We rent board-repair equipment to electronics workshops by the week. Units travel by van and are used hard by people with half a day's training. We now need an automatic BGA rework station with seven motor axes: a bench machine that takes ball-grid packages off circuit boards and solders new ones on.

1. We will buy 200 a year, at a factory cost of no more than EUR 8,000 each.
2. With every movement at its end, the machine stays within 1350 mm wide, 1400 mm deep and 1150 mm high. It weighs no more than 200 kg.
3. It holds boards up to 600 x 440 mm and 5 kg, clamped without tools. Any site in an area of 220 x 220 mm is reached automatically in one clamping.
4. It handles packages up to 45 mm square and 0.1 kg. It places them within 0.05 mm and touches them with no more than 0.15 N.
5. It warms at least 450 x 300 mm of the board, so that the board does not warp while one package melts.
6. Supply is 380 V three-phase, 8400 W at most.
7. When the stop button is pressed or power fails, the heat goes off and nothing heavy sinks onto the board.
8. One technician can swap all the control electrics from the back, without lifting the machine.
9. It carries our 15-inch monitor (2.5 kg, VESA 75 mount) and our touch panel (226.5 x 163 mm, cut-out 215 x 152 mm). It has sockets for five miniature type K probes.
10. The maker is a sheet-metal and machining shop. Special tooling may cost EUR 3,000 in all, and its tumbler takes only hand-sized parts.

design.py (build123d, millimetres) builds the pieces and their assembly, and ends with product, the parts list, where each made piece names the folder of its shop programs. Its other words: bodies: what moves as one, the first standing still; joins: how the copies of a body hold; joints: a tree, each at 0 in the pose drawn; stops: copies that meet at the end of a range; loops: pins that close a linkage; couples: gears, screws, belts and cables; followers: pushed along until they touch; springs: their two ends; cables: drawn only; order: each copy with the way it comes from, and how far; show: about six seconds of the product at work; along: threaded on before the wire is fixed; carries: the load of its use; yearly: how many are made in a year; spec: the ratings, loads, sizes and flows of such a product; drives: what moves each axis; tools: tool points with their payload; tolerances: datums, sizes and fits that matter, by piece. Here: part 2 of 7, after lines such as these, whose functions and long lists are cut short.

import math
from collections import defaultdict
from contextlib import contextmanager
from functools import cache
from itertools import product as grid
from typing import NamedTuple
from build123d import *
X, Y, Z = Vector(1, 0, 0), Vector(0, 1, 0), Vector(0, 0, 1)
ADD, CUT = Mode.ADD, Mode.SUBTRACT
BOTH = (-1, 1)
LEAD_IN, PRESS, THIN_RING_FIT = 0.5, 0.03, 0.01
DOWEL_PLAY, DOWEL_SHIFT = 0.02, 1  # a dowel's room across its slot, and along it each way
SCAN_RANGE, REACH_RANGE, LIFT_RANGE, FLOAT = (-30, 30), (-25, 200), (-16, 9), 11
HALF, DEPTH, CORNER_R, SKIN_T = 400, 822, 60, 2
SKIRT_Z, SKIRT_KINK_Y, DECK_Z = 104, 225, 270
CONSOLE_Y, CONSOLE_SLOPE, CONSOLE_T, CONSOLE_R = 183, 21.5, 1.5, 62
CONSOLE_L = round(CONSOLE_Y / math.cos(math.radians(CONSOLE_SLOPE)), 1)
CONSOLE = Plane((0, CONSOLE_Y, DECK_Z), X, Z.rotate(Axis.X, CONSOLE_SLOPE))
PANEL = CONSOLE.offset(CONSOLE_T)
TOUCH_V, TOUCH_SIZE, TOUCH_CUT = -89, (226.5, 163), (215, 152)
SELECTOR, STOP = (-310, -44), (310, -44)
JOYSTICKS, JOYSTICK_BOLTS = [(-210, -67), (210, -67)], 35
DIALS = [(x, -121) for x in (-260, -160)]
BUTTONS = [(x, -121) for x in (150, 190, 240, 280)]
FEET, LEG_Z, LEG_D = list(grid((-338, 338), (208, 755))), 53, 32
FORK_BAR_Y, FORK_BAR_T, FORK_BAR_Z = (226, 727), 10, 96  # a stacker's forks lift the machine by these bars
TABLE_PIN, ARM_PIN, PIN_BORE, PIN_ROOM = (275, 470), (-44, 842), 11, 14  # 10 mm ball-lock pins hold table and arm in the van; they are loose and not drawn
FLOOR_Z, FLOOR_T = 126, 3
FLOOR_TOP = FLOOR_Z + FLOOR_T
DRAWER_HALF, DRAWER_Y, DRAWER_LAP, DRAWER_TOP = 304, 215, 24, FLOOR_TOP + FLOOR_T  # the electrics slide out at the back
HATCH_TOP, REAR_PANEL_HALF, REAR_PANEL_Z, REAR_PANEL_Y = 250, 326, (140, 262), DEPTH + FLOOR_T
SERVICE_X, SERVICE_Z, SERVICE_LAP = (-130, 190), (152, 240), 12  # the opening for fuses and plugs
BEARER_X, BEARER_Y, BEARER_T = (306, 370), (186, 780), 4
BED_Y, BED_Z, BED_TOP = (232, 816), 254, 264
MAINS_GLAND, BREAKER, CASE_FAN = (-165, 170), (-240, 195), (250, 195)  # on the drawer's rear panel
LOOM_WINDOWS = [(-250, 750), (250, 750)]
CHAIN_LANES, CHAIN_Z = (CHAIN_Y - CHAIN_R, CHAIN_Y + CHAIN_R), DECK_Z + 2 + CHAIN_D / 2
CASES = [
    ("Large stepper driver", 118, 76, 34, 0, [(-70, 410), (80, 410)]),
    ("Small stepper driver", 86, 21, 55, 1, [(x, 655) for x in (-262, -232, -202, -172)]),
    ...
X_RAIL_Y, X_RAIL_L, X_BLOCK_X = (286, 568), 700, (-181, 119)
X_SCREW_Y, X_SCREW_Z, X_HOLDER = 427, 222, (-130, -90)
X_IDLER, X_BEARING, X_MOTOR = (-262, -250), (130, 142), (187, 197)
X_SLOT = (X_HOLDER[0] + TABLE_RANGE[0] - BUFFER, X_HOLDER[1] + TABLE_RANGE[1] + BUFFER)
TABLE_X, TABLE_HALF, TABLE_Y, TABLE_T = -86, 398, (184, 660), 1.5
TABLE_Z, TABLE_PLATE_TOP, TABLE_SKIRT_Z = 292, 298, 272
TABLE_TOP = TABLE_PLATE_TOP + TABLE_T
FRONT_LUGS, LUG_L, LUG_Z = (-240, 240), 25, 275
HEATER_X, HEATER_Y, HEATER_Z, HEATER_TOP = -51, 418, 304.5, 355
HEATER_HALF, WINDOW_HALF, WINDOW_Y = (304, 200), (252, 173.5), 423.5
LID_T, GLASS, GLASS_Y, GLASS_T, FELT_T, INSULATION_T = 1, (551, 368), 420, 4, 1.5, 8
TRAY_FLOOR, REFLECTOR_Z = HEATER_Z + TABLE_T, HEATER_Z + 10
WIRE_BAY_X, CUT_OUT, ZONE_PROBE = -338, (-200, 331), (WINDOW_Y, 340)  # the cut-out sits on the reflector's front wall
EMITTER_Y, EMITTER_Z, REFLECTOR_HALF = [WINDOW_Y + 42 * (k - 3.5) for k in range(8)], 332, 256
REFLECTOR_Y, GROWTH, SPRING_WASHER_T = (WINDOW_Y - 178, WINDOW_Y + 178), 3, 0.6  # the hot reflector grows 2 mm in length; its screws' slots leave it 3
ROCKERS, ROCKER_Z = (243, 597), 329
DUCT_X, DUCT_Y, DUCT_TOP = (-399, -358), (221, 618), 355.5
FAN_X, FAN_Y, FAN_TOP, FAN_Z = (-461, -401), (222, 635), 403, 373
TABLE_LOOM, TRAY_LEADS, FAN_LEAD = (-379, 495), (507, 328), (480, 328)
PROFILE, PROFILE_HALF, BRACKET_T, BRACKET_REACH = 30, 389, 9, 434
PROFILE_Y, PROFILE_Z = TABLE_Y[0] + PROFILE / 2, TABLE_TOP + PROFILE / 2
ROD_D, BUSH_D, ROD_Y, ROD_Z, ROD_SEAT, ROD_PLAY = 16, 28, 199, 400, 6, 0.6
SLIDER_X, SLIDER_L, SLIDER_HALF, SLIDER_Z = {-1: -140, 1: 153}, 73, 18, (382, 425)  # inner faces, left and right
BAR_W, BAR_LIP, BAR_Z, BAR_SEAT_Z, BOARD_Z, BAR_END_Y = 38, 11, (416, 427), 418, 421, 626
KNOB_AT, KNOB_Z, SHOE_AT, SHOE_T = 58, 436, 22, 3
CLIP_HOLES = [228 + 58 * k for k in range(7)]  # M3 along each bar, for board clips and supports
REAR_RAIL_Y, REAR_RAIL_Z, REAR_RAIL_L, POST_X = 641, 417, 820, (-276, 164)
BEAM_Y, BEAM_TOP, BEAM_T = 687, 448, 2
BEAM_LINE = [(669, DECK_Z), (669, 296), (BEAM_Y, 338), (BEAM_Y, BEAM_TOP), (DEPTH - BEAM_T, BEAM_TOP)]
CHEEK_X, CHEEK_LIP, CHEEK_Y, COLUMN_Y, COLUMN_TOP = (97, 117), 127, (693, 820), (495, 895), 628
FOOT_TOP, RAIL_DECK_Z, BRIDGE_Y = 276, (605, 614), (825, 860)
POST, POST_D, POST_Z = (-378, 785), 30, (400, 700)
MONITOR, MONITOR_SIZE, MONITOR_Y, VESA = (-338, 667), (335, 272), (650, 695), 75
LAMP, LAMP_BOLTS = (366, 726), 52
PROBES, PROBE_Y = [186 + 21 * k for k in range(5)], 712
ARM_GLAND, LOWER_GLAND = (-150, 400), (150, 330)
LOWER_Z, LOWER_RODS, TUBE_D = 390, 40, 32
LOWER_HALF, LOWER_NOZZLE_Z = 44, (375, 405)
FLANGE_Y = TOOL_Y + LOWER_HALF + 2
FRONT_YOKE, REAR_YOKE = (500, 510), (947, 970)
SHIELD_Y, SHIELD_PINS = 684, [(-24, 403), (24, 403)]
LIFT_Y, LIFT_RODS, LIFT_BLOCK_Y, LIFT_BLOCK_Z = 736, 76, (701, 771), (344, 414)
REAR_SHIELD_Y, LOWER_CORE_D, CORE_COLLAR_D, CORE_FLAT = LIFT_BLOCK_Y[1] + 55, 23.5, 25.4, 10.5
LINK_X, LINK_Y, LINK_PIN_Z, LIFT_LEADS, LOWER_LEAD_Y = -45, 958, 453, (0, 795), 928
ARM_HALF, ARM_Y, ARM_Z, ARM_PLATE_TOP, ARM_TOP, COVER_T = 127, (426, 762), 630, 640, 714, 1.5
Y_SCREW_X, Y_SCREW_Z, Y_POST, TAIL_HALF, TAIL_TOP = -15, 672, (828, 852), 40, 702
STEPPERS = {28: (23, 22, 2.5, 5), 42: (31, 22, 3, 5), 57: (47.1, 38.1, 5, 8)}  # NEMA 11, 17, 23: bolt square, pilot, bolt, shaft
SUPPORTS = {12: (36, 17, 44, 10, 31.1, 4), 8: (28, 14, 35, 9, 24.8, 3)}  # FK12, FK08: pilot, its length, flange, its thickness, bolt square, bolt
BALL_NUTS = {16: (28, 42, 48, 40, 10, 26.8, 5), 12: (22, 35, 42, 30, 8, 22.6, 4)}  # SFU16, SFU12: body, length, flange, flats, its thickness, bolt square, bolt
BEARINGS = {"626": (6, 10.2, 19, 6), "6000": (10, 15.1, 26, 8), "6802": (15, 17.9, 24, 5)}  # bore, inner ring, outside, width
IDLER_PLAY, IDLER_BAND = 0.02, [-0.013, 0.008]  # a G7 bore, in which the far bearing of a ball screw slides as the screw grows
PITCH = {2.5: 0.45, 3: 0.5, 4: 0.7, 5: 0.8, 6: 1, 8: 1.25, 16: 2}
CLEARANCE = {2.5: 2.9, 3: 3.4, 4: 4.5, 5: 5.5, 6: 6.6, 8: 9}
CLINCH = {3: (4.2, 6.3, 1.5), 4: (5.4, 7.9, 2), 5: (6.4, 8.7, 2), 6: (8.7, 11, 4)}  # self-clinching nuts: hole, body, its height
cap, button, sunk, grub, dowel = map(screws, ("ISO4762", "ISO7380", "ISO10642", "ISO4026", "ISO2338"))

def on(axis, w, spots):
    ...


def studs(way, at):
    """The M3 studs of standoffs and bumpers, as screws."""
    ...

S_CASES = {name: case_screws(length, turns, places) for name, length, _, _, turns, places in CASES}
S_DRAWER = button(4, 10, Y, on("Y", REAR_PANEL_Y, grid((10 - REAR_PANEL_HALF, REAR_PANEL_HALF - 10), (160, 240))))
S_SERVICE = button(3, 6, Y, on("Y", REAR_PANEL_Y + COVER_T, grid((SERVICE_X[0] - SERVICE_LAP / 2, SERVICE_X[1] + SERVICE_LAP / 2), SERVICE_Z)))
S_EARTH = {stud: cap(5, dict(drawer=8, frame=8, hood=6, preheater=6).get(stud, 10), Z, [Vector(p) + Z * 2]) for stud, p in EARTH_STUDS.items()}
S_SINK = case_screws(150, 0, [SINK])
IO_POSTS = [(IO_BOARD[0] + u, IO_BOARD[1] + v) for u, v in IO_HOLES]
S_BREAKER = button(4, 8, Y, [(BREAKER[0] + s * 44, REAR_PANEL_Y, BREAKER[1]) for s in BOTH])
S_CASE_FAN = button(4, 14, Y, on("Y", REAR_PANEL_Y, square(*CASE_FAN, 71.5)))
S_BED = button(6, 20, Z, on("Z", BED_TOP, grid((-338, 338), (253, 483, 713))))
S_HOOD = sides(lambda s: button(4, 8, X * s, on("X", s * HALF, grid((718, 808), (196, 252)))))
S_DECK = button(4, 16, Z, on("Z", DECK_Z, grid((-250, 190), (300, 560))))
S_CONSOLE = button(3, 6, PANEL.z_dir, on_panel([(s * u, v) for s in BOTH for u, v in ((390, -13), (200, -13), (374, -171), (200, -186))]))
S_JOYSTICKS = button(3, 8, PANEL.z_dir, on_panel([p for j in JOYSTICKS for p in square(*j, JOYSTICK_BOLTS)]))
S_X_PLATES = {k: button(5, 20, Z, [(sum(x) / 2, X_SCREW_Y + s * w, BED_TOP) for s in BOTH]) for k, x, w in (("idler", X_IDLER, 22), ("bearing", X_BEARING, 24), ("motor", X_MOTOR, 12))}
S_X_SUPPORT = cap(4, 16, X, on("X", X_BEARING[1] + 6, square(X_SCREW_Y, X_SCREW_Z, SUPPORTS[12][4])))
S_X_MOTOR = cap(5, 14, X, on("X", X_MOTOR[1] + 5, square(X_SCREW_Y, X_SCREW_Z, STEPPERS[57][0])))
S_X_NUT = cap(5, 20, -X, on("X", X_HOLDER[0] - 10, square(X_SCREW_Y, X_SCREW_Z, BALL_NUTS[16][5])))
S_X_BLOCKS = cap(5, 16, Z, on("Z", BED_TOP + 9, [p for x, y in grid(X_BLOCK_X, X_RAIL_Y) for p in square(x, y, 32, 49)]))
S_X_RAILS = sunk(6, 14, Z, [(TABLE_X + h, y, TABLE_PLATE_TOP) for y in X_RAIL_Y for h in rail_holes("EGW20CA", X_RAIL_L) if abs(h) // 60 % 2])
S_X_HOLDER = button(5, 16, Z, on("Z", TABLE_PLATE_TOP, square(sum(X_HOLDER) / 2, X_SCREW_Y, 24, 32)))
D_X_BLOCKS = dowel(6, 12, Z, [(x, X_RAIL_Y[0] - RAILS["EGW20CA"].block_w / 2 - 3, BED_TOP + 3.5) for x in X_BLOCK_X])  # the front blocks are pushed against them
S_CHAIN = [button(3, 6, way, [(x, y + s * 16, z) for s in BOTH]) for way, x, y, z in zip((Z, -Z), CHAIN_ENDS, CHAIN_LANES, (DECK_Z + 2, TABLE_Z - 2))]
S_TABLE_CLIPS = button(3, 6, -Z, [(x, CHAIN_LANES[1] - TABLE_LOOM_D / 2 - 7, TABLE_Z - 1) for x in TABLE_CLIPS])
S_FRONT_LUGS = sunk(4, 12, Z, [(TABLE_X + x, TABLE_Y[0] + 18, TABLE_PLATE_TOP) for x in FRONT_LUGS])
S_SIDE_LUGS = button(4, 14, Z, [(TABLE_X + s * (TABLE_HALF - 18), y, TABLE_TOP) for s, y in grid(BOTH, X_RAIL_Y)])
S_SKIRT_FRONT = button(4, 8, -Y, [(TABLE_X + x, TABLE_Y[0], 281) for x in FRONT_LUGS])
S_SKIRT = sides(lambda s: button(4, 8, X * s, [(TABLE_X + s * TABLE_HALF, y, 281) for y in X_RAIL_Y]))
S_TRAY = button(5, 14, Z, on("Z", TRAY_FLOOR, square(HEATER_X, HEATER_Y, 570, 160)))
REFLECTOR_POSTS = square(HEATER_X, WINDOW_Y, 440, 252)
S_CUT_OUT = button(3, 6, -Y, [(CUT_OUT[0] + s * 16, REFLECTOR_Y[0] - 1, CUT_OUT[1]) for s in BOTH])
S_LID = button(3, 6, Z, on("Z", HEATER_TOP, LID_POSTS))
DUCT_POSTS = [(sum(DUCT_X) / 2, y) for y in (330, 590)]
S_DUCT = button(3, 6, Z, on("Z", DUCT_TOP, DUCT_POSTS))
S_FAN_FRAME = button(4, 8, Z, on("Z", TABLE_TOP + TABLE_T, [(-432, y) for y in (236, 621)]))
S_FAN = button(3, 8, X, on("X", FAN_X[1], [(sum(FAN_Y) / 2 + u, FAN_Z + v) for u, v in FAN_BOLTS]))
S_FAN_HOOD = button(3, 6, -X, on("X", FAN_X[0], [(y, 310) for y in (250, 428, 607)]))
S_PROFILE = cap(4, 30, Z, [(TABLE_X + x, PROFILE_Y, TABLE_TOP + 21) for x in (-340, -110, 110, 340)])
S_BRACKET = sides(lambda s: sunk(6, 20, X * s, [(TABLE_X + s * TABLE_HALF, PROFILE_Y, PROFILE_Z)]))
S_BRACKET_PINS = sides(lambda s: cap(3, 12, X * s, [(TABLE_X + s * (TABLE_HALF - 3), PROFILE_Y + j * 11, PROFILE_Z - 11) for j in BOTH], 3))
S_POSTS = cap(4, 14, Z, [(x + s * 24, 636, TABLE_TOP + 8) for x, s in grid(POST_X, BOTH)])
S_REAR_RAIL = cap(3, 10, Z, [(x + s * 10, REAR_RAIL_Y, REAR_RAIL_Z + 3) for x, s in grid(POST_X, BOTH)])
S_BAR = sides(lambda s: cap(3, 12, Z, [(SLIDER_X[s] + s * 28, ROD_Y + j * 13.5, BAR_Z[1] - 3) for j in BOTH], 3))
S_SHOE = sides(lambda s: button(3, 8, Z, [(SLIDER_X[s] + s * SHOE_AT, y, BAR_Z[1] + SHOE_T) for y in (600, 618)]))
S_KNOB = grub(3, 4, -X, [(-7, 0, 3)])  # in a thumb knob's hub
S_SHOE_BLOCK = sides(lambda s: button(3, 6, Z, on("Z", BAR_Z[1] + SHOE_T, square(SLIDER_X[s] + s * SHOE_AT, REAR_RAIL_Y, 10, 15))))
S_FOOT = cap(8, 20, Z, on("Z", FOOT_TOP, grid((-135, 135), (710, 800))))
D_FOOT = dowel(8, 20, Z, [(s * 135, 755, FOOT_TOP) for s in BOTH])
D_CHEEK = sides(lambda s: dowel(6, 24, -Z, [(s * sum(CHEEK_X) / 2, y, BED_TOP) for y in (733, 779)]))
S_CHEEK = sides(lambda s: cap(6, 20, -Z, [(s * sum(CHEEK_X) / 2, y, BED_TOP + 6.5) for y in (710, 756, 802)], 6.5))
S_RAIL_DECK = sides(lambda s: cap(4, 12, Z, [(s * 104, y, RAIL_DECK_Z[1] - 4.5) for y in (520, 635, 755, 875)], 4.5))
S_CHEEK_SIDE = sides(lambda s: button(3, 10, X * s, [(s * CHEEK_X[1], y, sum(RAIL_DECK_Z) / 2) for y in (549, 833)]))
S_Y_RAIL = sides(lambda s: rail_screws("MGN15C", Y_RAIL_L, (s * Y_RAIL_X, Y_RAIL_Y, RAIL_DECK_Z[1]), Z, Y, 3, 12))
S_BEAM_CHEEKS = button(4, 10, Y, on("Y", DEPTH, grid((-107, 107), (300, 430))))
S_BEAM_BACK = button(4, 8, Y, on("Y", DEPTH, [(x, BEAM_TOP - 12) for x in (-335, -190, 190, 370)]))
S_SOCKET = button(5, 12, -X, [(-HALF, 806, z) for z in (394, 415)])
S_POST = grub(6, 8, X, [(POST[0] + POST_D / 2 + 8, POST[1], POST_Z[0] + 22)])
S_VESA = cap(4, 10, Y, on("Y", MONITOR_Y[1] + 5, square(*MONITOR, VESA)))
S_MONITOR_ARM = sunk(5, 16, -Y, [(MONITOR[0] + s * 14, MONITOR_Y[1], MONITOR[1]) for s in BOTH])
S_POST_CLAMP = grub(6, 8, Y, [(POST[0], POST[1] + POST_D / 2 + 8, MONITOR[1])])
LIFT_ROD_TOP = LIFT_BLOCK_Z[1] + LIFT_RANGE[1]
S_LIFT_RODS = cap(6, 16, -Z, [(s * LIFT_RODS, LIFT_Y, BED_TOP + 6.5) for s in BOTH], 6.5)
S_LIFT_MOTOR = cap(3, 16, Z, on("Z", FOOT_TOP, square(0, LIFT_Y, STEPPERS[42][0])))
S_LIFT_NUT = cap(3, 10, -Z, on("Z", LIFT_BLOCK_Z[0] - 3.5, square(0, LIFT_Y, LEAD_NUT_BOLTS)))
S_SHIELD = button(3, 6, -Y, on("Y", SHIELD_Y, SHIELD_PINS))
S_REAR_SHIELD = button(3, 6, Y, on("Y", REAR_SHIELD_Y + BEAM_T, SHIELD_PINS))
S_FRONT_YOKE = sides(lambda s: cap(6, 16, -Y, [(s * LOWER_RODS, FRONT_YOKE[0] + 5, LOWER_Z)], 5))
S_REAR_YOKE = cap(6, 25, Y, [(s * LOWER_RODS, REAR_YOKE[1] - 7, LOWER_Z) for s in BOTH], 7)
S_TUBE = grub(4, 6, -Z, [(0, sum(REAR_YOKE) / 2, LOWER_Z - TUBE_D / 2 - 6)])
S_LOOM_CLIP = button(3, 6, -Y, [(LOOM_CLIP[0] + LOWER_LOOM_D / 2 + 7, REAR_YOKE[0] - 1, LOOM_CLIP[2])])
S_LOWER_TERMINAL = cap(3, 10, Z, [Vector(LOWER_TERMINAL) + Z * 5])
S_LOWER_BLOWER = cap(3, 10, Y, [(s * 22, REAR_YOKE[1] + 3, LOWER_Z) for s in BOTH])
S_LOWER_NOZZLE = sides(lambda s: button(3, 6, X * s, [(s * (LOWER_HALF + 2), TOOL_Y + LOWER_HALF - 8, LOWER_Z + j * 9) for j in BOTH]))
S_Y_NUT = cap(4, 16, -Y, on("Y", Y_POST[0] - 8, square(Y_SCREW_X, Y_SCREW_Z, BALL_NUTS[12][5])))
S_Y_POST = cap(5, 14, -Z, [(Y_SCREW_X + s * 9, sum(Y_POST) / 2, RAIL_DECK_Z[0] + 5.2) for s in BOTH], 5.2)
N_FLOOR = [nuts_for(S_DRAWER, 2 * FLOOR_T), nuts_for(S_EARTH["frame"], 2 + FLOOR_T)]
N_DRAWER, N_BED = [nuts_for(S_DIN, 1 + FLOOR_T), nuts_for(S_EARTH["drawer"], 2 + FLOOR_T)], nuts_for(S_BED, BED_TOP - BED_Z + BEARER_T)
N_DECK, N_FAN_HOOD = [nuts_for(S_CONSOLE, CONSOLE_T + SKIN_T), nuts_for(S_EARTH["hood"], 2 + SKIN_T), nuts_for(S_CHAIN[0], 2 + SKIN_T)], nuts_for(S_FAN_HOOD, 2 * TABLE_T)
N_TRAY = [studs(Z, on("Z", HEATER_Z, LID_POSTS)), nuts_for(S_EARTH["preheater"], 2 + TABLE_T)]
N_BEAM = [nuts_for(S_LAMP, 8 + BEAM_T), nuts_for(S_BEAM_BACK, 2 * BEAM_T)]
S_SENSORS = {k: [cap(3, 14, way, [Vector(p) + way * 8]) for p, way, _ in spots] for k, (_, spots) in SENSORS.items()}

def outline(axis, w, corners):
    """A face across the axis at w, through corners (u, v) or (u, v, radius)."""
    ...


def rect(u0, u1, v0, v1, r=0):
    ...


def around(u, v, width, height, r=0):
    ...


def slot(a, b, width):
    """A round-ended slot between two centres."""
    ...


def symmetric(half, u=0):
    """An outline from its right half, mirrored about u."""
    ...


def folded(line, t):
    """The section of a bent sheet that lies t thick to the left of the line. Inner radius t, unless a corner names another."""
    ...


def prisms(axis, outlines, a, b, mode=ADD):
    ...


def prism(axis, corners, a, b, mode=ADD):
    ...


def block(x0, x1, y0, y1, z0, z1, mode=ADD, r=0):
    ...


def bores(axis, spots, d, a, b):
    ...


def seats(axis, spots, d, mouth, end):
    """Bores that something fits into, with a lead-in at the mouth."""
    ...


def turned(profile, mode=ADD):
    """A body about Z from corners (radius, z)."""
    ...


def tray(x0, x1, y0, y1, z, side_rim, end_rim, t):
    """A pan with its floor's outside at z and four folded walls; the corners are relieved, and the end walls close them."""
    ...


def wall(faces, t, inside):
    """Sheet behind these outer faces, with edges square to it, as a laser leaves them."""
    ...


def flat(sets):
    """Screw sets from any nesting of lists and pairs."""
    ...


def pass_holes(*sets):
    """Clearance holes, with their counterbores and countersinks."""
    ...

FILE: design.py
def tap_holes(piece, *sets):
    """Threads at their major diameter: blind with a deeper core hole, or through where no floor would be left."""
    tools = []
    for s in flat(sets):
        thread = s.length + (2 if s.d > 5 else 1)
        core = thread + 2.5 * PITCH[s.d]
        for p in s.at:
            mouth = p + s.way * (8 if s.kind == "ISO4026" else 0)
            blind = s.kind != "ISO4026" and piece.part.is_inside(p - s.way * (core + s.d / 2))
            tools.append(Solid.make_cylinder(s.d / 2, (mouth - p).length + (thread if blind or s.kind == "ISO4026" else core + s.d / 2), Plane(mouth, z_dir=-s.way)))
            if blind:
                tools.append(Solid.make_cylinder((s.d - PITCH[s.d]) / 2, core, Plane(p, z_dir=-s.way)))
    add(tools, mode=CUT)


def dowel_holes(*sets, blind=False):
    """Reamed 0.01 under the pin: through, or blind with the drill's room under it."""
    for s in flat(sets):
        add([Solid.make_cylinder((s.d - 0.01) / 2, s.length + (1 if blind else s.d), Plane(p, z_dir=-s.way)) for p in s.at], mode=CUT)
        if blind:
            add([Solid.make_cylinder((s.d - 0.2) / 2, s.length + 2, Plane(p, z_dir=-s.way)) for p in s.at], mode=CUT)


def hole_and_slot(*pairs):
    """For two dowels that are pressed into the other piece: a reamed hole, and a slot that points at it, so that their distance may stray."""
    for s in flat(pairs):
        first, second = s.at
        dowel_holes(s._replace(at=[first]))
        shape = outline("Z", 0, slot((-DOWEL_SHIFT, 0), (DOWEL_SHIFT, 0), s.d + DOWEL_PLAY))
        extrude(Plane(second, x_dir=second - first, z_dir=s.way) * shape, amount=s.length, dir=-s.way, mode=CUT)


def clinch_holes(*sets):
    add([Solid.make_cylinder(CLINCH[s.d][0] / 2, BEARER_T, Plane(p, z_dir=s.way)) for s in flat(sets) for p in s.at], mode=CUT)


# ---------------------------------------------------------------- base
# A piece that occurs once is drawn from the machine's datum, where it stands.


@cache
def make_floor():
    """Floor and rear wall of the chassis, with the way for the drawer."""
    half, rear, ledge = HALF - SKIN_T - 0.3, DEPTH - 20, DRAWER_HALF - DRAWER_LAP
    with BuildPart() as floor:
        prism("Z", symmetric([(half, SKIN_T + 0.3, CORNER_R - SKIN_T), (half, rear)]), FLOOR_Z, FLOOR_TOP)
        prism("X", folded([(rear, FLOOR_Z), (DEPTH, FLOOR_Z), (DEPTH, DECK_Z - SKIN_T)], FLOOR_T), -half, half)
        bores("Z", FEET, 20.3, FLOOR_Z, FLOOR_TOP)
        prisms("Z", [slot((x, 70), (x, 150), 6) for x in range(-240, 241, 30)], FLOOR_Z, FLOOR_TOP, CUT)  # air intake
        prism("Z", rect(-ledge, ledge, DRAWER_Y + DRAWER_LAP, DEPTH + 9, 4), FLOOR_Z, FLOOR_TOP, CUT)
        block(-DRAWER_HALF - 1, DRAWER_HALF + 1, DEPTH - 9, DEPTH, FLOOR_Z, HATCH_TOP, CUT)
        clinch_holes(N_FLOOR)
    return floor.part


@cache
def make_drawer_keeper():
    """Welded on a bearer's foot."""
    with BuildPart() as keeper:
        block(BEARER_X[0] - 10, BEARER_X[0] + 10, DRAWER_Y, 735, FLOOR_TOP + BEARER_T, FLOOR_TOP + BEARER_T + 3)
    return keeper.part


@cache
def make_electrics_plate():
    """A drawer that slides on the floor between the bearers."""
    (fan_x, fan_z), panel_y = CASE_FAN, (DEPTH, REAR_PANEL_Y)
    with BuildPart() as plate:
        prism("X", folded([(DRAWER_Y + 20, FLOOR_TOP), (REAR_PANEL_Y, FLOOR_TOP), (REAR_PANEL_Y, REAR_PANEL_Z[0] + 10)], FLOOR_T), -DRAWER_HALF, DRAWER_HALF)
        prism("Z", symmetric([(DRAWER_HALF - 6, DRAWER_Y), (DRAWER_HALF, DRAWER_Y + 20)]), FLOOR_TOP, DRAWER_TOP)  # lead-in
        prism("Y", rect(-REAR_PANEL_HALF, REAR_PANEL_HALF, *REAR_PANEL_Z, 4), *panel_y)
        prisms("Z", [slot((x, y0), (x, y1), 8) for x in range(-240, 241, 16) for y0, y1 in ((464, 510), (570, 596))], FLOOR_TOP, DRAWER_TOP, CUT)  # air for the drivers
        prisms("Z", [around(*CASES[k][5][0], CASES[k][1] - 24, CASES[k][2] - 24, 10) for k in (2, 6, 7)], FLOOR_TOP, DRAWER_TOP, CUT)  # air for servo drive and power units
        bores("Y", [MAINS_GLAND], 25.5, *panel_y)
        prisms("Y", [around(*BREAKER, 73, 46, 2), rect(*SERVICE_X, *SERVICE_Z, 10)], *panel_y, CUT)
        prisms("Y", [slot((fan_x - w, fan_z + v), (fan_x + w, fan_z + v), 6) for v, w in ((-30, 16), (-20, 27), (-10, 32), (0, 34), (10, 32), (20, 27), (30, 16))], *panel_y, CUT)
        pass_holes(S_DRAWER, S_BREAKER, S_CASE_FAN)
        clinch_holes(N_DRAWER)
        tap_holes(plate, S_CASES, S_SINK, S_SERVICE, studs(Z, on("Z", DRAWER_TOP, IO_POSTS)))
    return plate.part


@cache
def make_service_lid():
    """Behind it lie the fuses and all plugs."""
    (left, right), (low, top) = SERVICE_X, SERVICE_Z
    with BuildPart() as lid:
        prism("Y", rect(left - SERVICE_LAP, right + SERVICE_LAP, low - SERVICE_LAP, top + SERVICE_LAP, 4), REAR_PANEL_Y, REAR_PANEL_Y + COVER_T)
        pass_holes(S_SERVICE)
    return lid.part


@cache
def make_bearer():
    """A channel that carries the bed over two legs."""
    (inner, web), middle = BEARER_X, sum(BEARER_Y) / 2
    with BuildPart() as bearer:
        prism("Y", folded([(inner, FLOOR_TOP), (web, FLOOR_TOP), (web, BED_Z), (inner, BED_Z)], BEARER_T), *BEARER_Y)
        prisms("X", [around(middle + v, (FLOOR_TOP + BED_Z) / 2, 110, 50, 15) for v in (-170, 0, 170)], inner, web, CUT)
        clinch_holes(N_BED)
    return bearer.part


@cache
def make_hood_bracket():
    """Takes the four screws in each side of the base."""
    face = HALF - SKIN_T
    with BuildPart() as bracket:
        prism("Y", folded([(face - 26, FLOOR_TOP), (face, FLOOR_TOP), (face, 262)], BEARER_T), 711, 815)
        tap_holes(bracket, S_HOOD[1])
    return bracket.part


@cache
def make_leg():
    """Tapped M16 for a levelling foot."""
    height = FLOOR_Z - LEG_Z
    with BuildPart() as leg:
        turned([(8, 0), (LEG_D / 2 - 1, 0), (LEG_D / 2, 1), (LEG_D / 2, height), (10, height), (10, height + FLOOR_T), (0, height + FLOOR_T), (0, 48), (7, 48), (7, 42), (8, 42)])
    return leg.part


@cache
def make_fork_bar():
    """Welded under the floor, below the feet of both bearers; its middle stays clear of the drawer."""
    end, ledge = BEARER_X[1], DRAWER_HALF - DRAWER_LAP + 5
    with BuildPart() as bar:
        prism("Y", symmetric([(end, FORK_BAR_Z), (end, FLOOR_Z), (ledge, FLOOR_Z), (ledge, FLOOR_Z - 6)]), FORK_BAR_Y[0], FORK_BAR_Y[0] + FORK_BAR_T)
    return bar.part


@cache
def make_bed():
    """Holds the table's blocks and the column square to each other."""
    # Bed and table plate are cut from plate that is bought ground on both faces
    with BuildPart() as bed:
        block(-BEARER_X[1], BEARER_X[1], *BED_Y, BED_Z, BED_TOP, r=10)
        windows = [rect(*X_SLOT, X_SCREW_Y - 28, X_SCREW_Y + 28, 6), around(0, LIFT_Y, 50, 50, 6)]
        windows += [around(*w, 90, 60, 15) for w in LOOM_WINDOWS] + [rect(-125, 65, 262, 372, 20), rect(-125, 65, 540, 660, 20), rect(205, 290, 262, 372, 20), rect(205, 290, 490, 660, 20)]
        prisms("Z", windows, BED_Z, BED_TOP, CUT)
        bores("Z", [LIFT_LEADS], 12, BED_Z, BED_TOP)
        bores("Z", [TABLE_PIN], PIN_BORE, BED_Z, BED_TOP)
        pass_holes(S_BED, S_X_PLATES)
        dowel_holes(D_FOOT, D_X_BLOCKS)
        tap_holes(bed, S_X_BLOCKS, S_FOOT, S_DECK, S_SENSORS["table"])
    return bed.part


@cache
def make_skin():
    """One strip round both sides and the front of the base."""
    slope, top = math.tan(math.radians(CONSOLE_SLOPE)), DECK_Z - SKIN_T
    knee = CONSOLE_Y + SKIN_T * math.tan(math.radians(CONSOLE_SLOPE / 2))
    side = [(0, FLOOR_Z), (SKIRT_KINK_Y, SKIRT_Z), (DEPTH, SKIRT_Z), (DEPTH, top), (knee, top), (0, top - knee * slope)]
    view = Solid.extrude(outline("X", -HALF - 1, side), X * (2 * HALF + 2))
    path = outline("Z", 0, symmetric([(HALF, 0, CORNER_R), (HALF, DEPTH)])).edges().sort_by(Axis.Y)[:-1]
    with BuildPart() as skin:
        for edge in path:
            strip = Face.extrude(edge, Z * DECK_Z)
            wall([outline("Y", 0, rect(CORNER_R - HALF, HALF - CORNER_R, FLOOR_Z, side[-1][1]))] if edge.center().Y < 1 else strip.intersect(view).faces(), SKIN_T, (0, DEPTH / 2, 200))
        pass_holes(S_HOOD)
    return skin.part


@cache
def make_deck():
    """The top of the base, bent down at the front to frame the console. Its openings lie under the table and the beam."""
    bend = CONSOLE.from_local_coords((0, -8))
    nose = outline("Z", 0, symmetric([(HALF, -CONSOLE_L, CONSOLE_R), (HALF, -8)]))
    window = outline("Z", 0, symmetric([(355, -176, 30), (355, -23, 6), (119, -23, 3), (119, -12, 3)]))
    with BuildPart() as deck:
        prism("X", folded([(DEPTH, DECK_Z), (CONSOLE_Y, DECK_Z), (bend.Y, bend.Z)], SKIN_T), -HALF, HALF)
        extrude(CONSOLE * nose, amount=SKIN_T, dir=-CONSOLE.z_dir)
        extrude(CONSOLE * window, amount=SKIN_T, dir=-CONSOLE.z_dir, mode=CUT)
        openings = [around(x, y, 75, 65, 4) for x, y in grid(X_BLOCK_X, X_RAIL_Y)] + [around(*w, 90, 60, 15) for w in LOOM_WINDOWS]
        openings += [rect(*X_SLOT, X_SCREW_Y - 28, X_SCREW_Y + 28, 6), around(-45, CHAIN_LANES[0], 90, 24, 12), rect(-152, 152, 689, DEPTH + 9, 3)]
        prisms("Z", openings, BED_TOP, DECK_Z, CUT)
        bores("Z", [TABLE_PIN], PIN_ROOM, BED_TOP, DECK_Z)
        pass_holes(S_DECK)
        clinch_holes(N_DECK)
    return deck.part


@cache
def make_console_plate():
    """Drawn flat, from the deck's bend line. 22 and 16 mm switch holes; cut-out for a 7-inch touch panel."""
    with BuildPart() as plate:
        prism("Z", symmetric([(HALF - 1, 1 - CONSOLE_L, CONSOLE_R - 1), (HALF - 1, -3, 2)]), 0, CONSOLE_T)
        prism("Z", around(0, TOUCH_V, *TOUCH_CUT, 1), 0, CONSOLE_T, CUT)
        bores("Z", [SELECTOR, STOP, *JOYSTICKS], 22.3, 0, CONSOLE_T)
        bores("Z", DIALS + BUTTONS, 16.2, 0, CONSOLE_T)
        bores("Z", [tuple(PANEL.to_local_coords(p))[:2] for p in S_CONSOLE.at + S_JOYSTICKS.at], CLEARANCE[3], 0, CONSOLE_T)
    return plate.part


# ---------------------------------------------------------------- table drive


def hanging_plate(x):
    prism("X", rect(X_SCREW_Y - 32, X_SCREW_Y + 32, X_SCREW_Z - 32, BED_Z), *x)


@cache
def make_x_bearing_plate():
    with BuildPart() as plate:
        hanging_plate(X_BEARING)
        seats("X", [(X_SCREW_Y, X_SCREW_Z)], SUPPORTS[12][0] + 0.04, *X_BEARING[::-1])
        tap_holes(plate, S_X_SUPPORT, S_X_PLATES["bearing"])
    return plate.part


@cache
def make_x_motor_plate():
    """NEMA 23 face."""
    with BuildPart() as plate:
        hanging_plate(X_MOTOR)
        seats("X", [(X_SCREW_Y, X_SCREW_Z)], STEPPERS[57][1] + 0.1, *X_MOTOR[::-1])
        tap_holes(plate, S_X_MOTOR, S_X_PLATES["motor"])
    return plate.part


@cache
def make_x_idler_plate():
    """A 6000 bearing floats in its greased bore."""
    with BuildPart() as plate:
        hanging_plate(X_IDLER)
        seats("X", [(X_SCREW_Y, X_SCREW_Z)], BEARINGS["6000"][2] + IDLER_PLAY, *X_IDLER[::-1])
        tap_holes(plate, S_X_PLATES["idler"])
    return plate.part


@cache
def make_x_nut_holder():
    with BuildPart() as holder:
        prism("X", symmetric([(26, X_SCREW_Z - 26, 8), (26, TABLE_Z)], X_SCREW_Y), *X_HOLDER)
        seats("X", [(X_SCREW_Y, X_SCREW_Z)], BALL_NUTS[16][0] + 0.04, *X_HOLDER)
        tap_holes(holder, S_X_NUT, S_X_HOLDER)
    return holder.part


# ---------------------------------------------------------------- table, preheater, fan

DUCT_STUDS = studs(Z, on("Z", TABLE_TOP, DUCT_POSTS))
TABLE_FIXINGS = [S_TRAY, S_PROFILE, S_POSTS, S_FAN_FRAME, DUCT_STUDS, S_EARTH["table"]]


@cache
def make_table_plate():
    """The screws of the four blocks are tightened through it, once the table has been run from end to end."""
    with BuildPart() as plate:
        block(TABLE_X - TABLE_HALF + 4, TABLE_X + TABLE_HALF - 4, TABLE_Y[0] + 4, TABLE_Y[1] - 4, TABLE_Z, TABLE_PLATE_TOP, r=5)
        prisms("Z", [rect(x0, x1, 325, 530, 25) for x0, x1 in ((-315, -160), (-60, 205))], TABLE_Z, TABLE_PLATE_TOP, CUT)
        prism("Z", around(*TABLE_LOOM, 24, 54, 12), TABLE_Z, TABLE_PLATE_TOP, CUT)
        bores("Z", [(p.X, p.Y) for p in S_X_BLOCKS.at], 10, TABLE_Z, TABLE_PLATE_TOP)
        bores("Z", [TABLE_PIN], PIN_BORE, TABLE_Z, TABLE_PLATE_TOP)
        pass_holes(S_X_RAILS, S_X_HOLDER, S_FRONT_LUGS, S_SIDE_LUGS)
        tap_holes(plate, TABLE_FIXINGS, S_CHAIN[1], S_TABLE_CLIPS)
    return plate.part


@cache
def make_table_cover():
    with BuildPart() as cover:
        tray(TABLE_X - TABLE_HALF, TABLE_X + TABLE_HALF, *TABLE_Y, TABLE_TOP, TABLE_SKIRT_Z, TABLE_SKIRT_Z, TABLE_T)
        prism("Z", around(*TABLE_LOOM, 24, 54, 12), TABLE_Z, TABLE_TOP, CUT)
        bores("Z", [(p.X, p.Y) for p in S_X_HOLDER.at], 11, TABLE_Z, TABLE_TOP)
        bores("Z", [TABLE_PIN], PIN_ROOM, TABLE_Z, TABLE_TOP)
        pass_holes(TABLE_FIXINGS, S_SIDE_LUGS, S_SKIRT, S_SKIRT_FRONT)
    return cover.part


@cache
def make_table_lug():
    """Takes a screw of the cover's skirt at x = 0, and one from above."""
    height = TABLE_Z - LUG_Z
    with BuildPart() as lug:
        block(0, LUG_L, -8, 8, 0, height)
        tap_holes(lug, button(4, 8, -X, [(-TABLE_T, 0, 281 - LUG_Z)]), button(4, 7, Z, [(18 - TABLE_T, 0, height)]))
    return lug.part


@cache
def make_heater_tray():
    half_x, half_y = (h - LID_T - 0.3 for h in HEATER_HALF)
    left, right = HEATER_X - half_x, HEATER_X + half_x
    with BuildPart() as pan:
        tray(left, right, HEATER_Y - half_y, HEATER_Y + half_y, HEATER_Z, HEATER_TOP - 2, HEATER_TOP - 2, TABLE_T)
        prisms("X", [slot((y, 318), (y, 340), 3.5) for y in range(263, 580, 7)], right - 3, right, CUT)
        prisms("X", [around(y, ROCKER_Z, 12.9, 19.2) for y in ROCKERS], right - 3, right, CUT)
        bores("X", [TRAY_LEADS], 18, left, left + 3)
        pass_holes(S_TRAY)
        clinch_holes(N_TRAY, studs(Z, on("Z", HEATER_Z, REFLECTOR_POSTS)))
    return pan.part


@cache
def make_reflector():
    """A polished trough: its walls hold the emitters, its rims the glass."""
    low, rim, relief = REFLECTOR_Z, HEATER_TOP - LID_T - GLASS_T - FELT_T - LID_T, 3.5
    front, rear = REFLECTOR_Y
    outward = [(Vector(p), (Vector(p) - Vector(HEATER_X, WINDOW_Y)).normalized() * (GROWTH / 2)) for p in REFLECTOR_POSTS]
    with BuildPart() as trough:
        half = [(REFLECTOR_HALF, low), (REFLECTOR_HALF, rim), (REFLECTOR_HALF + 12, rim)]
        prism("Y", folded([(HEATER_X - u, z) for u, z in half[::-1]] + [(HEATER_X + u, z) for u, z in half], LID_T), front + relief, rear - relief)
        prism("X", folded([(front, rim), (front, low), (rear, low), (rear, rim)], LID_T), HEATER_X - REFLECTOR_HALF + relief, HEATER_X + REFLECTOR_HALF - relief)
        bores("X", [ZONE_PROBE], CLEARANCE[6], HEATER_X - REFLECTOR_HALF, HEATER_X)
        bores("X", [(y, EMITTER_Z) for y in EMITTER_Y], 14.3, HEATER_X - REFLECTOR_HALF, HEATER_X + REFLECTOR_HALF)
        prisms("Z", [slot(p - way, p + way, CLEARANCE[3]) for p, way in outward], low, low + LID_T, CUT)  # it slides on its posts as it grows
        pass_holes(S_CUT_OUT)
    return trough.part


@cache
def make_heater_lid():
    (half_x, half_y), lip = HEATER_HALF, HEATER_TOP - 9
    with BuildPart() as lid:
        tray(HEATER_X - half_x, HEATER_X + half_x, HEATER_Y - half_y, HEATER_Y + half_y, HEATER_TOP, lip, lip, LID_T)
        prism("Z", around(HEATER_X, WINDOW_Y, 2 * WINDOW_HALF[0], 2 * WINDOW_HALF[1], 10), lip, HEATER_TOP, CUT)
        pass_holes(S_LID)
    return lid.part


@cache
def make_duct():
    """Covers the leads between preheater and fan."""
    with BuildPart() as duct:
        prism("X", folded([(DUCT_Y[1], TABLE_TOP), (DUCT_Y[1], DUCT_TOP), (DUCT_Y[0], DUCT_TOP), (DUCT_Y[0], TABLE_TOP)], LID_T), *DUCT_X)
        pass_holes(S_DUCT)
    return duct.part


@cache
def make_fan_frame():
    left, right = FAN_X[0] + TABLE_T, FAN_X[1]
    with BuildPart() as frame:
        prism("Y", folded([(left, TABLE_TOP + 18), (left, TABLE_TOP), (right, TABLE_TOP), (right, FAN_TOP - TABLE_T)], TABLE_T), FAN_Y[0] + 2, FAN_Y[1] - 2)
        prisms("X", [slot((y, 379), (y, 394), 3.5) for y in (sum(FAN_Y) / 2 + 6 * k for k in range(-26, 27) if abs(k) != 3)], right - 3, right, CUT)
        bores("X", [FAN_LEAD], 12, right - 3, right)
        pass_holes(S_FAN_FRAME, S_FAN)
        clinch_holes(N_FAN_HOOD)
    return frame.part


FAN_LINE = [(FAN_X[1] + 3, FAN_TOP), (FAN_X[0], FAN_TOP, 8.5), (FAN_X[0], TABLE_TOP + 0.5)]


@cache
def make_fan_hood():
    with BuildPart() as hood:
        prism("Y", folded(FAN_LINE, TABLE_T), FAN_Y[0] + TABLE_T, FAN_Y[1] - TABLE_T)
        pass_holes(S_FAN_HOOD)
    return hood.part


def fan_end(y, vents):
    (left, right), low = FAN_X, FAN_LINE[2][1]
    with BuildPart() as end:
        prism("Y", [(left, low), (right, low), (right, FAN_TOP), (left, FAN_TOP, FAN_LINE[1][2] + TABLE_T)], y, y + TABLE_T)
        if vents:
            prisms("Y", [slot((left + 12, z), (right - 12, z), 6) for z in range(315, 392, 10)], y, y + TABLE_T, CUT)
    return end.part


@cache
def make_fan_front():
    return fan_end(FAN_Y[0], False)


@cache
def make_fan_rear():
    """The fan's intake."""
    return fan_end(FAN_Y[1] - TABLE_T, True)


# ---------------------------------------------------------------- board fixture


@cache
def make_front_profile():
    """A 30 x 30 T-slot profile with 8 mm slots."""
    half = PROFILE / 2
    groove = [(-4, half), (-4, 12.8), (-7, 12.8), (-7, 9.5), (-3.8, 6), (3.8, 6), (7, 9.5), (7, 12.8), (4, 12.8), (4, half), (half, half, 1.5)]
    quarters = [[(*tuple(Vector(c[:2]).rotate(Axis.Z, -a))[:2], *c[2:]) for c in groove] for a in (0, 90, 180, 270)]
    ends = TABLE_X - PROFILE_HALF, TABLE_X + PROFILE_HALF
    with BuildPart() as profile:
        prism("X", [(PROFILE_Y + c[0], PROFILE_Z + c[1], *c[2:]) for q in quarters for c in q], *ends)
        pass_holes(S_PROFILE)
        tap_holes(profile, S_BRACKET, S_BRACKET_PINS)
    return profile.part


@cache
def make_end_bracket():
    """The right one; the left one is the same, turned round."""
    inner, outer, tip = PROFILE_HALF, PROFILE_HALF + BRACKET_T, BRACKET_REACH + 10
    crank = [(inner, TABLE_TOP), (outer, TABLE_TOP), (outer, 327, 6), (tip, 373), (tip, 414, 2), (BRACKET_REACH, 414, 2), (BRACKET_REACH, 377, 6), (inner, 332)]
    with BuildPart() as bracket:
        prism("Y", [(TABLE_X + c[0], *c[1:]) for c in crank], TABLE_Y[0], TABLE_Y[0] + PROFILE)
        seats("X", [(ROD_Y, ROD_Z)], ROD_D + 0.05, TABLE_X + BRACKET_REACH, TABLE_X + BRACKET_REACH + ROD_SEAT)
        pass_holes(S_BRACKET[1], S_BRACKET_PINS[1])
    return bracket.part


def tube(d, t, length):
    with BuildPart() as pipe:
        turned(rect(d / 2 - t, d / 2, 0, length))
    return pipe.part


def shaft(d, length, *threads):
    """A length of ground shaft along Z, with tapped ends (size, depth), the lower one first."""
    with BuildPart() as rod:
        Cylinder(d / 2, length, align=(Align.CENTER, Align.CENTER, Align.MIN))
        chamfer(rod.edges().filter_by(GeomType.CIRCLE), LEAD_IN)
        if threads:
            tap_holes(rod, [cap(m, depth, way, [(0, 0, z)]) for (m, depth), way, z in zip(threads, (-Z, Z), (0, length))])
    return rod.part


@cache
def make_fixture_rod():
    """Bottoms in the right bracket; the left one leaves it room to grow."""
    return shaft(ROD_D, 2 * (BRACKET_REACH + ROD_SEAT) - ROD_PLAY)

@cache
def make_slider():
    """The right one; the left one is the same, turned round."""
    x = SLIDER_X[1]
    with BuildPart() as slider:
        block(x, x + SLIDER_L, ROD_Y - SLIDER_HALF, ROD_Y + SLIDER_HALF, *SLIDER_Z)
        block(x, x + BAR_W, ROD_Y - SLIDER_HALF, ROD_Y + SLIDER_HALF, BAR_SEAT_Z, SLIDER_Z[1], CUT)
        seats("X", [(ROD_Y, ROD_Z)], BUSH_D - PRESS, x, x + SLIDER_L)
        bores("Z", [(x + KNOB_AT, ROD_Y)], 6, ROD_Z, SLIDER_Z[1])
        tap_holes(slider, S_BAR[1])
    return slider.part


@cache
def make_slider_bush():
    """Takes the clamp screw's thrust beside the screw, so that the ball bush isn't cocked."""
    bore, outside = (ROD_D + 0.06) / 2, (BUSH_D + PRESS) / 2
    with BuildPart() as bush:
        turned([(bore, 0), (outside, 0), (outside, 10 - LEAD_IN), (outside - LEAD_IN, 10), (bore, 10)])
    return bush.part


def board_bar(s):
    """The board's edge lies on the lip, under a V; the ledge at the lip's tip takes boards down to 6 mm, the T-slot clips for odd ones."""
    low, top = BAR_Z
    section = [(BAR_W, low), (0, low), (0, BAR_SEAT_Z), (-BAR_LIP, BAR_SEAT_Z), (-BAR_LIP, BOARD_Z - 1), (2.5 - BAR_LIP, BOARD_Z - 1), (2 - BAR_LIP, BOARD_Z), (-2, BOARD_Z), (-6, top - 1.5), (-6, top),
               (8, top), (8, top - 2), (5.5, top - 2), (5.5, top - 5.5), (15.5, top - 5.5), (15.5, top - 2), (13, top - 2), (13, top), (BAR_W, top)]
    with BuildPart() as bar:
        prism("Y", [(SLIDER_X[s] + s * u, z) for u, z in section], ROD_Y - SLIDER_HALF, BAR_END_Y)
        block(SLIDER_X[s] - BAR_W, SLIDER_X[s] + BAR_W, ROD_Y - SLIDER_HALF, ROD_Y + SLIDER_HALF + 0.2, low, BAR_SEAT_Z, CUT)
        pass_holes(S_BAR[s])
        tap_holes(bar, S_SHOE[s], cap(3, 5, Z, [(SLIDER_X[s] + s * 2.5, y, top) for y in CLIP_HOLES]))
    return bar.part


@cache
def make_left_board_bar():
    return board_bar(-1)


@cache
def make_right_board_bar():
    return board_bar(1)


@cache
def make_bar_shoe():
    """Hangs a bar's rear end on its block of the rear rail."""
    x = SLIDER_X[1] + SHOE_AT
    with BuildPart() as shoe:
        block(x - 16, x + 16, 592, REAR_RAIL_Y + 12, BAR_Z[1], BAR_Z[1] + SHOE_T, r=2)
        pass_holes(S_SHOE[1], S_SHOE_BLOCK[1])
    return shoe.part


@cache
def make_rear_post():
    x = POST_X[0]
    with BuildPart() as post:
        prism("X", [(624, TABLE_TOP), (648, TABLE_TOP), (648, REAR_RAIL_Z), (634, REAR_RAIL_Z), (634, 393), (624, 383)], x - 31, x + 31)
        prism("Y", symmetric([(31, TABLE_TOP), (31, TABLE_TOP + 8), (15, TABLE_TOP + 8, 5), (15, REAR_RAIL_Z)], x), 624, 648, Mode.INTERSECT)
        pass_holes(S_POSTS)
        tap_holes(post, S_REAR_RAIL._replace(at=S_REAR_RAIL.at[:2]))
    return post.part


@cache
def make_thumb_knob():
    with BuildPart() as knob:
        turned([(3, 0), (7, 0), (7, 6), (13, 6), (14, 7), (14, 24), (12.5, 25.5), (0, 25.5), (0, 16), (2.5, 16), (2.5, 12), (3, 12)])
        bores("X", [(0, S_KNOB.at[0].Z)], S_KNOB.d, -7, 0)
    return knob.part


# ---------------------------------------------------------------- column, beam, monitor stand


@cache
def make_column_foot():
    """Carries both cheeks and the lift."""
    with BuildPart() as foot:
        block(-150, 150, 691, BED_Y[1], BED_TOP, FOOT_TOP, r=6)
        seats("Z", [(0, LIFT_Y)], STEPPERS[42][1] + 0.1, BED_TOP, FOOT_TOP)
        bores("Z", [LIFT_LEADS], 12, BED_TOP, FOOT_TOP)
        pass_holes(S_FOOT, S_CHEEK, S_LIFT_RODS, S_LIFT_MOTOR)
        hole_and_slot(D_FOOT, D_CHEEK)
    return foot.part


def cheek(s):
    (front, rear), (nose, tail), (inner, outer) = CHEEK_Y, COLUMN_Y, CHEEK_X
    side = [(front, FOOT_TOP), (rear, FOOT_TOP), (rear, 532, 9), (850, 539, 6), (tail, 585, 6), (tail, COLUMN_TOP), (nose, COLUMN_TOP), (nose, 574, 4), (533, 535, 4), (front, 535, 9)]
    with BuildPart() as plate:
        prism("X", side, s * inner, s * outer)
        block(s * outer, s * CHEEK_LIP, nose, tail, COLUMN_TOP - 8, COLUMN_TOP)
        block(s * inner, s * 112, nose, tail, RAIL_DECK_Z[0], COLUMN_TOP, CUT)  # seat of the rail deck
        pass_holes(S_CHEEK_SIDE[s])
        dowel_holes(D_CHEEK[s], blind=True)
        tap_holes(plate, S_CHEEK[s], S_RAIL_DECK[s], S_BEAM_CHEEKS._replace(at=[p for p in S_BEAM_CHEEKS.at if p.X * s > 0]), S_SENSORS["lift"][s > 0])
    return plate.part


@cache
def make_left_cheek():
    return cheek(-1)


@cache
def make_right_cheek():
    return cheek(1)


@cache
def make_rail_deck():
    """Both seats of the arm's rails in one plate."""
    nose, tail = COLUMN_Y[0] + 2, COLUMN_Y[1]
    with BuildPart() as deck:
        prism("Z", symmetric([(85, BRIDGE_Y[0], 9), (85, nose), (112, nose), (112, tail), (85, tail), (85, BRIDGE_Y[1], 9)]), *RAIL_DECK_Z)
        pass_holes(S_RAIL_DECK, S_Y_POST)
        bores("Z", [ARM_PIN], PIN_BORE, *RAIL_DECK_Z)
        tap_holes(deck, S_Y_RAIL, S_CHEEK_SIDE)
    return deck.part


@cache
def make_y_nut_post():
    with BuildPart() as post:
        prism("Y", symmetric([(17, RAIL_DECK_Z[1]), (17, Y_SCREW_Z + 18, 3)], Y_SCREW_X), *Y_POST)
        seats("Y", [(Y_SCREW_X, Y_SCREW_Z)], BALL_NUTS[12][0] + 0.04, *Y_POST)
        tap_holes(post, S_Y_NUT, S_Y_POST)
    return post.part


LIFT_SLOT = rect(-50, 50, LOWER_Z + LIFT_RANGE[0] - 18, LOWER_Z + LIFT_RANGE[1] + 18, 4)


@cache
def make_beam_cover():
    half, rear = HALF - BEAM_T, DEPTH - BEAM_T
    with BuildPart() as cover:
        prism("X", folded([(rear, BEAM_TOP - 24), *BEAM_LINE[::-1]], BEAM_T), -half, half)
        block(-125, 125, rear - 7, rear, DECK_Z, BEAM_TOP, CUT)
        prisms("Z", [rect(s * (CHEEK_X[0] - 0.3), s * (CHEEK_X[1] + 0.3), CHEEK_Y[0] - 0.3, rear) for s in BOTH], BEAM_TOP - BEAM_T, BEAM_TOP, CUT)
        prism("Y", LIFT_SLOT, BEAM_Y, BEAM_Y + BEAM_T, CUT)
        prisms("Z", [around(x, PROBE_Y, 13.4, 8.4) for x in PROBES], BEAM_TOP - BEAM_T, BEAM_TOP, CUT)
        bores("Z", [POST], POST_D + 0.5, BEAM_TOP - BEAM_T, BEAM_TOP)
        bores("Z", [LAMP], 24, BEAM_TOP - BEAM_T, BEAM_TOP)
        clinch_holes(N_BEAM)
    return cover.part


def beam_end(s):
    with BuildPart() as end:
        prism("X", [*BEAM_LINE[:3], (*BEAM_LINE[3], 2 * BEAM_T), (DEPTH, BEAM_TOP), (DEPTH, DECK_Z)], s * (HALF - BEAM_T), s * HALF)
        if s < 0:
            pass_holes(S_SOCKET)
    return end.part


@cache
def make_left_beam_end():
    return beam_end(-1)


@cache
def make_right_beam_end():
    return beam_end(1)


@cache
def make_beam_back():
    with BuildPart() as back:
        prism("Y", rect(BEAM_T + 0.3 - HALF, HALF - BEAM_T - 0.3, DECK_Z, BEAM_TOP), DEPTH - BEAM_T, DEPTH)
        prism("Y", LIFT_SLOT, DEPTH - BEAM_T, DEPTH, CUT)
        bores("Y", [ARM_GLAND], 32.5, DEPTH - BEAM_T, DEPTH)
        bores("Y", [LOWER_GLAND], 16.5, DEPTH - BEAM_T, DEPTH)
        pass_holes(S_BEAM_CHEEKS, S_BEAM_BACK)
    return back.part


@cache
def make_post_socket():
    with BuildPart() as socket:
        block(BEAM_T - HALF, POST[0] + 22, POST[1] - 22, POST[1] + 29, POST_Z[0] - 14, BEAM_TOP - BEAM_T)
        bores("Z", [POST], 20, POST_Z[0] - 14, POST_Z[0])
        seats("Z", [POST], POST_D + 0.05, BEAM_TOP - BEAM_T, POST_Z[0])
        tap_holes(socket, S_SOCKET, S_POST)
    return socket.part


@cache
def make_monitor_post():
    """The monitor's lead runs down inside it."""
    return tube(POST_D, 3, POST_Z[1] - POST_Z[0])


@cache
def make_monitor_arm():
    (x, y), front = POST, MONITOR_Y[1] + 5
    with BuildPart() as arm:
        prism("Z", [(MONITOR[0] - 22, front), (MONITOR[0] + 22, front), (MONITOR[0] + 22, front + 20, 10), (x + 22, y, 10), (x + 22, y + 24, 12), (x - 22, y + 24, 12), (x - 22, y - 15, 10), (MONITOR[0] - 22, front + 15, 10)], MONITOR[1] - 10, MONITOR[1] + 10)
        seats("Z", [POST], POST_D + 0.05, MONITOR[1] - 10, MONITOR[1] + 10)
        tap_holes(arm, S_MONITOR_ARM, S_POST_CLAMP)
    return arm.part


@cache
def make_monitor_plate():
    """VESA 75."""
    with BuildPart() as plate:
        prism("Y", around(*MONITOR, VESA + 20, VESA + 20, 8), MONITOR_Y[1], MONITOR_Y[1] + 5)
        pass_holes(S_VESA, S_MONITOR_ARM)
    return plate.part


# ---------------------------------------------------------------- lift and lower heater

LOWER_ROD_AT = [(s * LOWER_RODS, LOWER_Z) for s in BOTH]


@cache
def make_lift_rod():
    return shaft(ROD_D, LIFT_ROD_TOP - FOOT_TOP, (6, 12), (6, 12))


@cache
def make_lift_block():
    """Rides up and down on two rods, and lets the lower heater slide through."""
    with BuildPart() as carriage:
        block(-95, 95, *LIFT_BLOCK_Y, *LIFT_BLOCK_Z)
        seats("Z", [(s * LIFT_RODS, LIFT_Y) for s in BOTH], BUSH_D - PRESS, *LIFT_BLOCK_Z)
        seats("Y", LOWER_ROD_AT, BUSH_D - PRESS, *LIFT_BLOCK_Y)
        bores("Y", [(0, LOWER_Z)], TUBE_D + 4, *LIFT_BLOCK_Y)
        bores("Z", [(0, LIFT_Y)], 10.5, LIFT_BLOCK_Z[0], LOWER_Z)
        tap_holes(carriage, S_LIFT_NUT, [studs(Y * s, on("Y", y, SHIELD_PINS)) for s, y in zip(BOTH, LIFT_BLOCK_Y)])
    return carriage.part


def shield(y, low, top, screw_set):
    with BuildPart() as plate:
        prism("Y", rect(-54, 54, low, top, 7), y, y + BEAM_T)
        bores("Y", LOWER_ROD_AT, ROD_D + 2, y, y + BEAM_T)
        bores("Y", [(0, LOWER_Z)], TUBE_D + 3, y, y + BEAM_T)
        pass_holes(screw_set)
    return plate.part


@cache
def make_shield():
    return shield(SHIELD_Y, 355, 427, S_SHIELD)


@cache
def make_rear_shield():
    """Keeps fingers out of the slot in the beam's back, at every height of the lift."""
    return shield(REAR_SHIELD_Y, 344, 436, S_REAR_SHIELD)


@cache
def make_heater_rod():
    return shaft(ROD_D, REAR_YOKE[0] - FRONT_YOKE[1], (6, 12), (6, 12))


@cache
def make_air_tube():
    with BuildPart() as pipe:
        turned(rect(TUBE_D / 2 - 1.8, TUBE_D / 2, 0, REAR_YOKE[1] - FRONT_YOKE[0]))
        bores("Y", [(0, LOWER_LEAD_Y - FRONT_YOKE[0])], 10, -TUBE_D, 0)  # for the heater's lead
    return pipe.part


@cache
def make_heater_tube():
    """Holds the lower heater's core, which is pushed out through the slot in its side."""
    with BuildPart() as pipe:
        turned(rect(TUBE_D / 2 - 4, TUBE_D / 2 - 2, 0, 120))
        prism("X", slot((0, 68), (0, 80), 5), 0, TUBE_D, CUT)
    return pipe.part


@cache
def make_front_yoke():
    """One of two ears, welded to the sides of the air tube."""
    with BuildPart() as yoke:
        prism("Y", [(0, LOWER_Z - 11), (LOWER_RODS + 11, LOWER_Z - 11, 11), (LOWER_RODS + 11, LOWER_Z + 11, 11), (0, LOWER_Z + 11)], *FRONT_YOKE)
        bores("Y", [(0, LOWER_Z)], TUBE_D, *FRONT_YOKE)
        pass_holes(S_FRONT_YOKE[1])
    return yoke.part


@cache
def make_rear_yoke():
    """Ties tube and rods together, and carries the blower and the pin for the drag link."""
    ear = LINK_X + 7
    with BuildPart() as yoke:
        prism("Y", [(-53, LOWER_Z - 23, 8), (53, LOWER_Z - 23, 8), (53, LOWER_Z + 22, 8), (ear + 12, LOWER_Z + 22, 6), (ear + 12, LINK_PIN_Z + 11), (ear, LINK_PIN_Z + 11), (ear, LOWER_Z + 22, 6), (-53, LOWER_Z + 22, 8)], *REAR_YOKE)
        seats("Y", [(0, LOWER_Z)], TUBE_D + 0.1, *REAR_YOKE)
        bores("X", [(LINK_Y, LINK_PIN_Z)], 9.99, ear, ear + 12)
        pass_holes(S_REAR_YOKE)
        tap_holes(yoke, S_LOWER_BLOWER, S_TUBE, S_LOOM_CLIP, S_LOWER_TERMINAL, S_EARTH["lower"])
    return yoke.part


@cache
def make_nozzle_flange():
    """Welded to the heater tube; its two tabs hold the lower nozzle. With that off, the heater core comes out through it."""
    half, rear = LOWER_HALF + 2, FLANGE_Y
    with BuildPart() as flange:
        prism("Z", folded([(half, rear - 17), (half, rear), (-half, rear), (-half, rear - 17)], 2), *LOWER_NOZZLE_Z)
        bores("Y", [(0, LOWER_Z)], CORE_COLLAR_D + 0.4, rear - 2, rear)
        block(CORE_FLAT + 0.2, CORE_COLLAR_D, rear - 2, rear, LOWER_Z - 9, LOWER_Z + 9)  # the flat that clocks the heater core
        pass_holes(S_LOWER_NOZZLE)
    return flange.part
